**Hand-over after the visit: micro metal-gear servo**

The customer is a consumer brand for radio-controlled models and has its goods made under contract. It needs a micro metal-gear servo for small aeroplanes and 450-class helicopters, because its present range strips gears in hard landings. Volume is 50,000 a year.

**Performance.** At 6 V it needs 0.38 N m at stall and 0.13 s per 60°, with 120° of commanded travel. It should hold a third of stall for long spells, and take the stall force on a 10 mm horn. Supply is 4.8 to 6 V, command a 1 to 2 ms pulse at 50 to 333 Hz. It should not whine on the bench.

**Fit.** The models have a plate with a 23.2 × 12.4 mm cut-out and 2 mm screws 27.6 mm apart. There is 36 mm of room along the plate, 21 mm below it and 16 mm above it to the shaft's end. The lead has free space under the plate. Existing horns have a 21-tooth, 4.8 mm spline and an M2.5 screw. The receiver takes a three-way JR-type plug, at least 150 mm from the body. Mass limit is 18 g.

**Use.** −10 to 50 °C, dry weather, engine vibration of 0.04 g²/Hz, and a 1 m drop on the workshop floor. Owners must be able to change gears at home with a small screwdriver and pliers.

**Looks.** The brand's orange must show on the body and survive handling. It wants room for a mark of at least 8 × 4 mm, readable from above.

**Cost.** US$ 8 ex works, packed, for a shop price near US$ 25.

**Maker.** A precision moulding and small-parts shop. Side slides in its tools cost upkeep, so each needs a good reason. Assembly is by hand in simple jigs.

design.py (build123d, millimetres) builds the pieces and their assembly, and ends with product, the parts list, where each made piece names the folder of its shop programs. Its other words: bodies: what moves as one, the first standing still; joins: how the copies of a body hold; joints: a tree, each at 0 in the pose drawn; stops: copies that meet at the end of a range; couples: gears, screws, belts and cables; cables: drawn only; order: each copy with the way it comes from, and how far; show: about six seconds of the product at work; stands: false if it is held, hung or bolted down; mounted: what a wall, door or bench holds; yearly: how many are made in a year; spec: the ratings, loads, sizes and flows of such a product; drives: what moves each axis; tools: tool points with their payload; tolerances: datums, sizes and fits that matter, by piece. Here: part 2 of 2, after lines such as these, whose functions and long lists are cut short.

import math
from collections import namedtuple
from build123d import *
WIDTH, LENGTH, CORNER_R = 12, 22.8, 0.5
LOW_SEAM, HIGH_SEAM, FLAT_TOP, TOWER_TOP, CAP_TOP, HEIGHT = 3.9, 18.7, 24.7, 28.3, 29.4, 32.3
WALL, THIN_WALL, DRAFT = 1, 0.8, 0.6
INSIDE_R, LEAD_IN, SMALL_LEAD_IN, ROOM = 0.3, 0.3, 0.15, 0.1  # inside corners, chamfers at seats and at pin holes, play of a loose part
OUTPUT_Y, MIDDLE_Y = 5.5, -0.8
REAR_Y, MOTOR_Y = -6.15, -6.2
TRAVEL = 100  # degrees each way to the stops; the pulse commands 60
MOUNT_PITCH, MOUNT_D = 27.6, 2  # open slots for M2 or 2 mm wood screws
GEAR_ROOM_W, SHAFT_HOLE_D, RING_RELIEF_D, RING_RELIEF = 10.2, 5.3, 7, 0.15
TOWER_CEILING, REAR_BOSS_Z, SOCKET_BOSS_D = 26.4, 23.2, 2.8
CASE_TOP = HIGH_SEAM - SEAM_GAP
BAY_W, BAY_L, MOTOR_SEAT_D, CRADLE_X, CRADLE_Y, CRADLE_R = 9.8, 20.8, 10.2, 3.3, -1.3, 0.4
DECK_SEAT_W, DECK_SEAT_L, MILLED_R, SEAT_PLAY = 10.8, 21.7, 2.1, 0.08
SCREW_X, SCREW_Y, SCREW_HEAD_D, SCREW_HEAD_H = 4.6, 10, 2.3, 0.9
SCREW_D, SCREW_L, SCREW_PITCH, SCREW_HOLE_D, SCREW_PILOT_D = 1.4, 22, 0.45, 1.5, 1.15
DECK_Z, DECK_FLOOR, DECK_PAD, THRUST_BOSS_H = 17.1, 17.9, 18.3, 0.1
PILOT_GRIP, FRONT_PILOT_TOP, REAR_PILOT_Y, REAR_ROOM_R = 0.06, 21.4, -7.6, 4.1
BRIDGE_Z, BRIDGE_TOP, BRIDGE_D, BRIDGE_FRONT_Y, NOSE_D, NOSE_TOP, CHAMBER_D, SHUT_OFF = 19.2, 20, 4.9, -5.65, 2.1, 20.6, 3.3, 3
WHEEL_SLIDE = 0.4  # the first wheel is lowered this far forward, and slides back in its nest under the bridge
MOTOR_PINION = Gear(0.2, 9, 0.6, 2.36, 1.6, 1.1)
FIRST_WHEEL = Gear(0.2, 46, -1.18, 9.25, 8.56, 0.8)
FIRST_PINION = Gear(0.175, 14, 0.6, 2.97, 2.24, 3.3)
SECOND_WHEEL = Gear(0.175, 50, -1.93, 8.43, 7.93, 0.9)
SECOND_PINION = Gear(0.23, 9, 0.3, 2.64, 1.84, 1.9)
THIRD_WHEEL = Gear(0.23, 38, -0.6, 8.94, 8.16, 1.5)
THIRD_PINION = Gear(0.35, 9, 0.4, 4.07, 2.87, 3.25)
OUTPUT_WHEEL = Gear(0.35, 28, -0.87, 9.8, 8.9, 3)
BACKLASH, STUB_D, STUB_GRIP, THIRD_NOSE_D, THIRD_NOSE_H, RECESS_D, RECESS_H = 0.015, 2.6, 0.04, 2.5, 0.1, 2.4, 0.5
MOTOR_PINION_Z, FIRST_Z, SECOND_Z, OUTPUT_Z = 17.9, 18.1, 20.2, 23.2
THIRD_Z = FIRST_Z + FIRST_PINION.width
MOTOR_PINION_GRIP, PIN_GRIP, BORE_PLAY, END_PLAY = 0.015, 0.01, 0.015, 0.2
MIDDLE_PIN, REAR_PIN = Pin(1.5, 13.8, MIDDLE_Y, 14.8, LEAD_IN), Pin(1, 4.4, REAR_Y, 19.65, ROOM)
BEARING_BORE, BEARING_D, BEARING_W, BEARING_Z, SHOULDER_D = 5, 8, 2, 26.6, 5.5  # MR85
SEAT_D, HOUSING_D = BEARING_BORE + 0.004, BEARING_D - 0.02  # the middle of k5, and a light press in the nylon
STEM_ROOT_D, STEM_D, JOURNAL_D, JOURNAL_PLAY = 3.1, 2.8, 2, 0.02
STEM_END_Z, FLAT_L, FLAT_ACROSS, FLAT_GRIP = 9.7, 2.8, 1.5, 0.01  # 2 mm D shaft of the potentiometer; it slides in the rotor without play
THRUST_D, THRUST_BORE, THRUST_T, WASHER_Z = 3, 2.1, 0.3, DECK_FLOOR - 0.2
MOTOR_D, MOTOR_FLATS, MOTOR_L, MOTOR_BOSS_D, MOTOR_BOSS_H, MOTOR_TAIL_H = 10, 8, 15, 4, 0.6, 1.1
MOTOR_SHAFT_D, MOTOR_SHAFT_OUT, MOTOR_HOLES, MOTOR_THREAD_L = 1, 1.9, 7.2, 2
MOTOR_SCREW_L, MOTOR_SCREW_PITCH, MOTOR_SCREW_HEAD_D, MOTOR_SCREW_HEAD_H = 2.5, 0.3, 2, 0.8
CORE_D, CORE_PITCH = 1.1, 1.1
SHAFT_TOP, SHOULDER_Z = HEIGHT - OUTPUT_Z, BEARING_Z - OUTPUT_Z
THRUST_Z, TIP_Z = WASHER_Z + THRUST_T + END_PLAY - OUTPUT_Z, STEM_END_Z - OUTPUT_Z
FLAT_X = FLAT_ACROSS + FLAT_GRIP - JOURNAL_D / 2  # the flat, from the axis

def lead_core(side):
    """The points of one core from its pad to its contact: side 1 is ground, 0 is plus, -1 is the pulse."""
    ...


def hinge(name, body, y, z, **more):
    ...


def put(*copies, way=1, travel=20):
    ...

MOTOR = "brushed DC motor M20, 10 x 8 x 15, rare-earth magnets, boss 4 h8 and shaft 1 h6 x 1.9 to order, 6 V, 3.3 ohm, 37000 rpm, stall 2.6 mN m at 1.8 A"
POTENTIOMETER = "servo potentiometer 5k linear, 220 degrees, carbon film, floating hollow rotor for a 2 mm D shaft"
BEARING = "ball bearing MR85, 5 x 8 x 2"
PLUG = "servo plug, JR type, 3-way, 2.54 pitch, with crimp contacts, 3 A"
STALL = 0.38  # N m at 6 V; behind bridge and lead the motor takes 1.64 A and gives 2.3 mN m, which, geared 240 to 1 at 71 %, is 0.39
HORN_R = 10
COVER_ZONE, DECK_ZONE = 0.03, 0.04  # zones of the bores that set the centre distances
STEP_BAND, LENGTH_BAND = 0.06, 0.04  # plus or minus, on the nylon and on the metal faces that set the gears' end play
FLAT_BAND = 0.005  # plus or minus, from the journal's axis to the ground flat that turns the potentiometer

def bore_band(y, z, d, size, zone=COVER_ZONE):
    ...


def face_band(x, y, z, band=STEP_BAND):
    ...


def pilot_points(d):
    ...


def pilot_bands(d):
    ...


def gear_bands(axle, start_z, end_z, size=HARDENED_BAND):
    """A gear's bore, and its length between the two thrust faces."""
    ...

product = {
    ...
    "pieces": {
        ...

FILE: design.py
        "Foam pad": {"folder": "foam_pad", "material": "foam", "finish": "dark grey foam"},
        "Label": {"folder": "label", "material": "PET", "finish": "#c9cfc8 plastic"},
        "Motor": {"bought": MOTOR, "material": "steel, nickel plated", "finish": "nickel", "grams": 3.1,
                  "threads": [{"male": False, "d": SCREW_D, "pitch": MOTOR_SCREW_PITCH, "from": [x, 0, 0], "to": [x, 0, -MOTOR_THREAD_L]} for x in (-MOTOR_HOLES / 2, MOTOR_HOLES / 2)]},
        "Motor rotor": {"bought": MOTOR, "material": "steel", "finish": "steel", "grams": 1.2},
        "Potentiometer": {"bought": POTENTIOMETER, "material": "PBT-GF30", "finish": "green plastic", "grams": 0.35},
        "Potentiometer rotor": {"bought": POTENTIOMETER, "material": "acetal (POM)", "finish": "black plastic", "grams": 0.05},
        "Temperature sensor": {"bought": "NTC thermistor 10k, size 0603", "material": "ceramic", "finish": "black plastic", "grams": 0.005},
        "Bearing inner ring": {"bought": BEARING, "material": "bearing steel 100Cr6", "finish": "steel", "grams": 0.1},
        "Bearing outer ring": {"bought": BEARING, "material": "bearing steel 100Cr6", "finish": "steel", "grams": 0.15},
        "Middle pin": {"bought": "hardened ground pin 1.5 x 13.8 (needle roller DIN 5402, 0 to -0.002)", "material": "bearing steel 100Cr6", "finish": "steel", "grams": 0.19},
        "Rear pin": {"bought": "hardened ground pin 1 x 4.4, 0 to -0.002", "material": "bearing steel 100Cr6", "finish": "steel", "grams": 0.03},
        "Thrust washer": {"bought": "nylon thrust washer 2.1 x 3 x 0.3", "material": "PA6", "finish": "white plastic", "grams": 0.002},
        "Insulating washer": {"bought": "insulating film washer 4.1 x 6 x 0.1", "material": "PET", "finish": "clear", "grams": 0.002},
        "Case screw": {"bought": "thread-forming screw for plastics 1.4 x 22, pan head 2.3, cross recess", "material": "steel", "finish": "blackened steel", "grams": 0.23,
                       "threads": [{"male": True, "d": SCREW_D, "pitch": -SCREW_PITCH, "from": [0, 0, 6 - SCREW_L], "to": [0, 0, -SCREW_L]}]},
        "Motor screw": {"bought": "screw M1.4 x 2.5, head 2, slotted, stainless, with thread lock patch", "material": "stainless steel 304", "finish": "stainless steel", "grams": 0.04,
                        "threads": [{"male": True, "d": SCREW_D, "pitch": MOTOR_SCREW_PITCH, "from": [0, 0, 0], "to": [0, 0, -MOTOR_SCREW_L]}]},
        "Plug housing": {"bought": PLUG, "material": "PA6", "finish": "#262826 plastic", "grams": 0.2},
        "Plug contact": {"bought": PLUG, "material": "phosphor bronze", "finish": "gold", "grams": 0.06},
    },
    "bodies": {
        "frame": ["Middle case-1"],
        "output": ["Output gear-1", "Bearing inner ring-1", "Potentiometer rotor-1"],
        "third gear": ["Third gear-1"],
        "second gear": ["Second gear-1"],
        "first gear": ["First wheel-1", "First pinion-1"],
        "rotor": ["Motor rotor-1", "Motor pinion-1"],
    },
    "joins": [
        ["Motor pinion-1", "Motor rotor-1", "press"],
        ["First wheel-1", "First pinion-1", "press"],
        ["Bearing inner ring-1", "Output gear-1", "press"],  # k5 seat
        ["Bearing outer ring-1", "Top cover-1", "press"],
        ["Middle pin-1", "Gear deck-1", "press"],  # both pins lightly: pliers draw them for a change of gears
        ["Rear pin-1", "Gear deck-1", "press"],
        ["Top cover-1", "Gear deck-1", "press"],
        ["Potentiometer-1", "Gear deck-1", "glue"],  # centred on a mandrel through the bore of the stem
        ["Board-1", "Motor-1", "solder"],
        ["Board-1", "Potentiometer-1", "solder"],
        ["Temperature sensor-1", "Board-1", "solder"],
        ["Foam pad-1", "Potentiometer-1", "glue"],  # self-adhesive, as is the label
        ["Label-1", "Top cover-1", "glue"],
    ],
    "joints": [
        hinge("output", "output", OUTPUT_Y, BEARING_Z, range=[-TRAVEL, TRAVEL]),
        hinge("third gear", "third gear", MIDDLE_Y, THIRD_Z),
        hinge("second gear", "second gear", REAR_Y, SECOND_Z),
        hinge("first gear", "first gear", MIDDLE_Y, FIRST_Z),
        hinge("rotor", "rotor", MOTOR_Y, DECK_Z),
    ],
    "stops": [{"joint": "output", "at": at, "between": ["Output gear-1", "Gear deck-1"]} for at in (-TRAVEL, TRAVEL)],
    # Teeth, pins and the stem are greased
    "couples": [
        {"follows": "third gear", "drive": "output", "ratio": -OUTPUT_WHEEL.teeth / THIRD_PINION.teeth, "between": ["Third gear-1", "Output gear-1"]},
        {"follows": "second gear", "drive": "third gear", "ratio": -THIRD_WHEEL.teeth / SECOND_PINION.teeth, "between": ["Second gear-1", "Third gear-1"]},
        {"follows": "first gear", "drive": "second gear", "ratio": -SECOND_WHEEL.teeth / FIRST_PINION.teeth, "between": ["First pinion-1", "Second gear-1"]},
        {"follows": "rotor", "drive": "first gear", "ratio": -FIRST_WHEEL.teeth / MOTOR_PINION.teeth, "between": ["Motor pinion-1", "First wheel-1"]},
    ],
    "drives": [{"joint": "output", "by": ["Motor-1", "Motor rotor-1"], "rated": round(STALL / 3, 3), "peak": STALL, "speed": 462, "brake": False}],
    # Supply: 4.8 to 6 V from the receiver on the red core, 1.64 A at stall, back on the black core. It feeds the H-bridge chip (4 A peak) and the regulator.
    # Logic: 3.3 V from the regulator, 10 mA, for the controller, the bridge's inputs, the potentiometer and the temperature sensor, which with a resistor feeds a second ADC input.
    # Motor: its two tags are soldered into the board at the bridge's outputs. Potentiometer: three legs in the board, the wiper to the controller's ADC.
    # Command: a pulse of 1 to 2 ms at 50 to 333 Hz on the yellow core. There is no brake and no stop button; cutting the supply stops the drive.
    # The controller's program is not part of this design; it ramps each move, holds the speed to the rated one, cuts the drive back in a held stall, and lowers the current as the temperature sensor grows hot, but never to nothing. The bridge has its own dead time and cut-outs.
    "cables": [{"d": CORE_D, "finish": finish, "through": lead_core(side)} for side, finish in ((1, "#1e1a1a plastic"), (0, "#c0281e plastic"), (-1, "#d9a21e plastic"))],
    "order": [
        {"group": "motor", "steps": [put("Motor-1", "Motor rotor-1"), put("Motor pinion-1")]},
        {"group": "first gear", "steps": [put("First pinion-1"), put("First wheel-1", way=-1)]},
        {"group": "output gear", "steps": [put("Output gear-1"), put("Bearing inner ring-1", "Bearing outer ring-1")]},
        {"group": "board", "steps": [put("Board-1"), put("Temperature sensor-1")]},
        {"group": "deck", "steps": [
            put("Gear deck-1"), put("@motor", way=-1), put("Motor screw-1", "Motor screw-2"),
            put("Potentiometer-1", "Potentiometer rotor-1", way=-1), put("Foam pad-1", way=-1),
            {"put": ["@first gear"], "path": [[0, WHEEL_SLIDE, 0], [0, 0, 15]]},  # one gripper holds it in its nest by the pinion, the other sets the pin
            put("Middle pin-1"), put("Rear pin-1")]},
        put("Middle case-1"),
        put("@deck"),
        put("Insulating washer-1", way=-1),
        put("@board", way=-1),
        put("Second gear-1"),
        put("Third gear-1"),
        put("Thrust washer-1"),
        put("@output gear", travel=25),  # the potentiometer at its centre, the lug midway between its stops
        put("Top cover-1"),
        put("Grommet-1", way=-1),  # it and the plug come in on the lead, with the board
        put("Bottom cover-1", way=-1),
        put(*[f"Case screw-{k}" for k in (1, 2, 3, 4)], way=-1, travel=25),
        put("Label-1"),
        put("Plug housing-1", "Plug contact-1", "Plug contact-2", "Plug contact-3"),
    ],
    "show": [
        {"move": {"output": 60}, "seconds": 0.8},
        {"move": {"output": -60}, "seconds": 1.2},
        {"move": {"output": 30}, "seconds": 0.8},
        {"move": {"output": -90}, "seconds": 1},
        {"move": {"output": 90}, "seconds": 1.4},
        {"move": {"output": 0}, "seconds": 0.8},
    ],
    "tolerances": {
        "Top cover": {"general": "ISO 2768-mK", "datums": [[SCREW_X, MOUNT_PITCH / 2, HIGH_SEAM], *pilot_points(GEAR_ROOM_W)], "features": [
            bore_band(OUTPUT_Y, BEARING_Z + BEARING_W / 2, HOUSING_D, "js8"),
            bore_band(MIDDLE_Y, TOWER_CEILING + WALL, MIDDLE_PIN.d, "H7"), bore_band(REAR_Y, REAR_BOSS_Z + WALL / 2, REAR_PIN.d, "H7"),
            *pilot_bands(GEAR_ROOM_W),
            face_band(WALL, MIDDLE_Y, TOWER_CEILING), face_band(WALL, REAR_Y, REAR_BOSS_Z), face_band((BEARING_D + RING_RELIEF_D) / 4, OUTPUT_Y, BEARING_Z + BEARING_W)]},
        "Gear deck": {"general": "ISO 2768-mK", "datums": [[CRADLE_X, DECK_SEAT_L / 2 - WALL, HIGH_SEAM], *pilot_points(GEAR_ROOM_W + PILOT_GRIP)], "features": [
            bore_band(OUTPUT_Y, DECK_FLOOR - WALL, JOURNAL_D + JOURNAL_PLAY, "js7", DECK_ZONE), bore_band(MOTOR_Y, DECK_Z + MOTOR_BOSS_H / 2, MOTOR_BOSS_D, "H7", DECK_ZONE),
            bore_band(MIDDLE_Y, DECK_Z - WALL, MIDDLE_PIN.d - PIN_GRIP, "js7", DECK_ZONE), bore_band(REAR_Y, NOSE_TOP - WALL / 2, REAR_PIN.d - PIN_GRIP, "js7", DECK_ZONE),
            *pilot_bands(GEAR_ROOM_W + PILOT_GRIP),
            face_band(WALL + ROOM, MIDDLE_Y, DECK_FLOOR + THRUST_BOSS_H), face_band(THIN_WALL, REAR_Y, NOSE_TOP), face_band(THRUST_D / 2 - ROOM, OUTPUT_Y, WASHER_Z), face_band(DECK_SEAT_W / 2 - LEAD_IN, 0, DECK_Z)]},
        "Middle case": {"general": "ISO 2768-fH", "datums": [[DECK_SEAT_W / 2 - LEAD_IN, OUTPUT_Y, DECK_Z]], "features": [
            bore_band(MOTOR_Y, DECK_Z - WALL, MOTOR_SEAT_D, "H10", ROOM), face_band(0, (LENGTH - LEAD_IN) / 2, CASE_TOP, LENGTH_BAND / 2)]},
        "Motor pinion": {"general": "ISO 2768-fH", "features": [{"at": [0, 0, MOTOR_PINION.width / 2], "d": MOTOR_SHAFT_D - MOTOR_PINION_GRIP, "size": "H5"}]},
        "First pinion": gear_bands(MIDDLE_PIN, 0, FIRST_PINION.width, "js7"),
        "Second gear": gear_bands(REAR_PIN, RECESS_H, SECOND_WHEEL.width + SECOND_PINION.width),
        "Third gear": gear_bands(MIDDLE_PIN, 0, THIRD_WHEEL.width + THIRD_PINION.width + THIRD_NOSE_H),
        "Output gear": {"general": "ISO 2768-fH", "datums": [[SHOULDER_D / 2 - ROOM, 0, SHOULDER_Z], [JOURNAL_D / 2, 0, THRUST_Z - WALL]], "features": [
            {"at": [SEAT_D / 2, 0, SHOULDER_Z + BEARING_W / 2], "size": "js5", "ra": 0.4}, {"at": [JOURNAL_D / 2, 0, THRUST_Z - WALL], "size": "h6", "ra": 0.4}, face_band((STEM_D + JOURNAL_D) / 4, 0, THRUST_Z, LENGTH_BAND),
            face_band(FLAT_X, 0, TIP_Z + FLAT_L / 2, FLAT_BAND)]},
    },
    "stands": False, "mounted": ["Top cover-1"],  # in use it is screwed down by its two tabs
    "tools": [{"on": "Output gear-1", "at": [HORN_R, OUTPUT_Y, HEIGHT], "payload_kg": 1.3}],
    "spec": {"grams": 15.8, "volts": 6, "watts": 9.8, "size": [None, None, HEIGHT], "mates": [["Output gear-1", "M2.5"]], "celsius": [-10, 50], "drop_mm": 1000, "g2_per_hz": 0.04,
             "loads": [{"joint": "output", "newton_metres": STALL}, {"on": "Output gear-1", "newtons": 1000 * STALL / HORN_R, "way": [0, 1, 0], "at": [0, OUTPUT_Y, HEIGHT - WALL]}]},
}
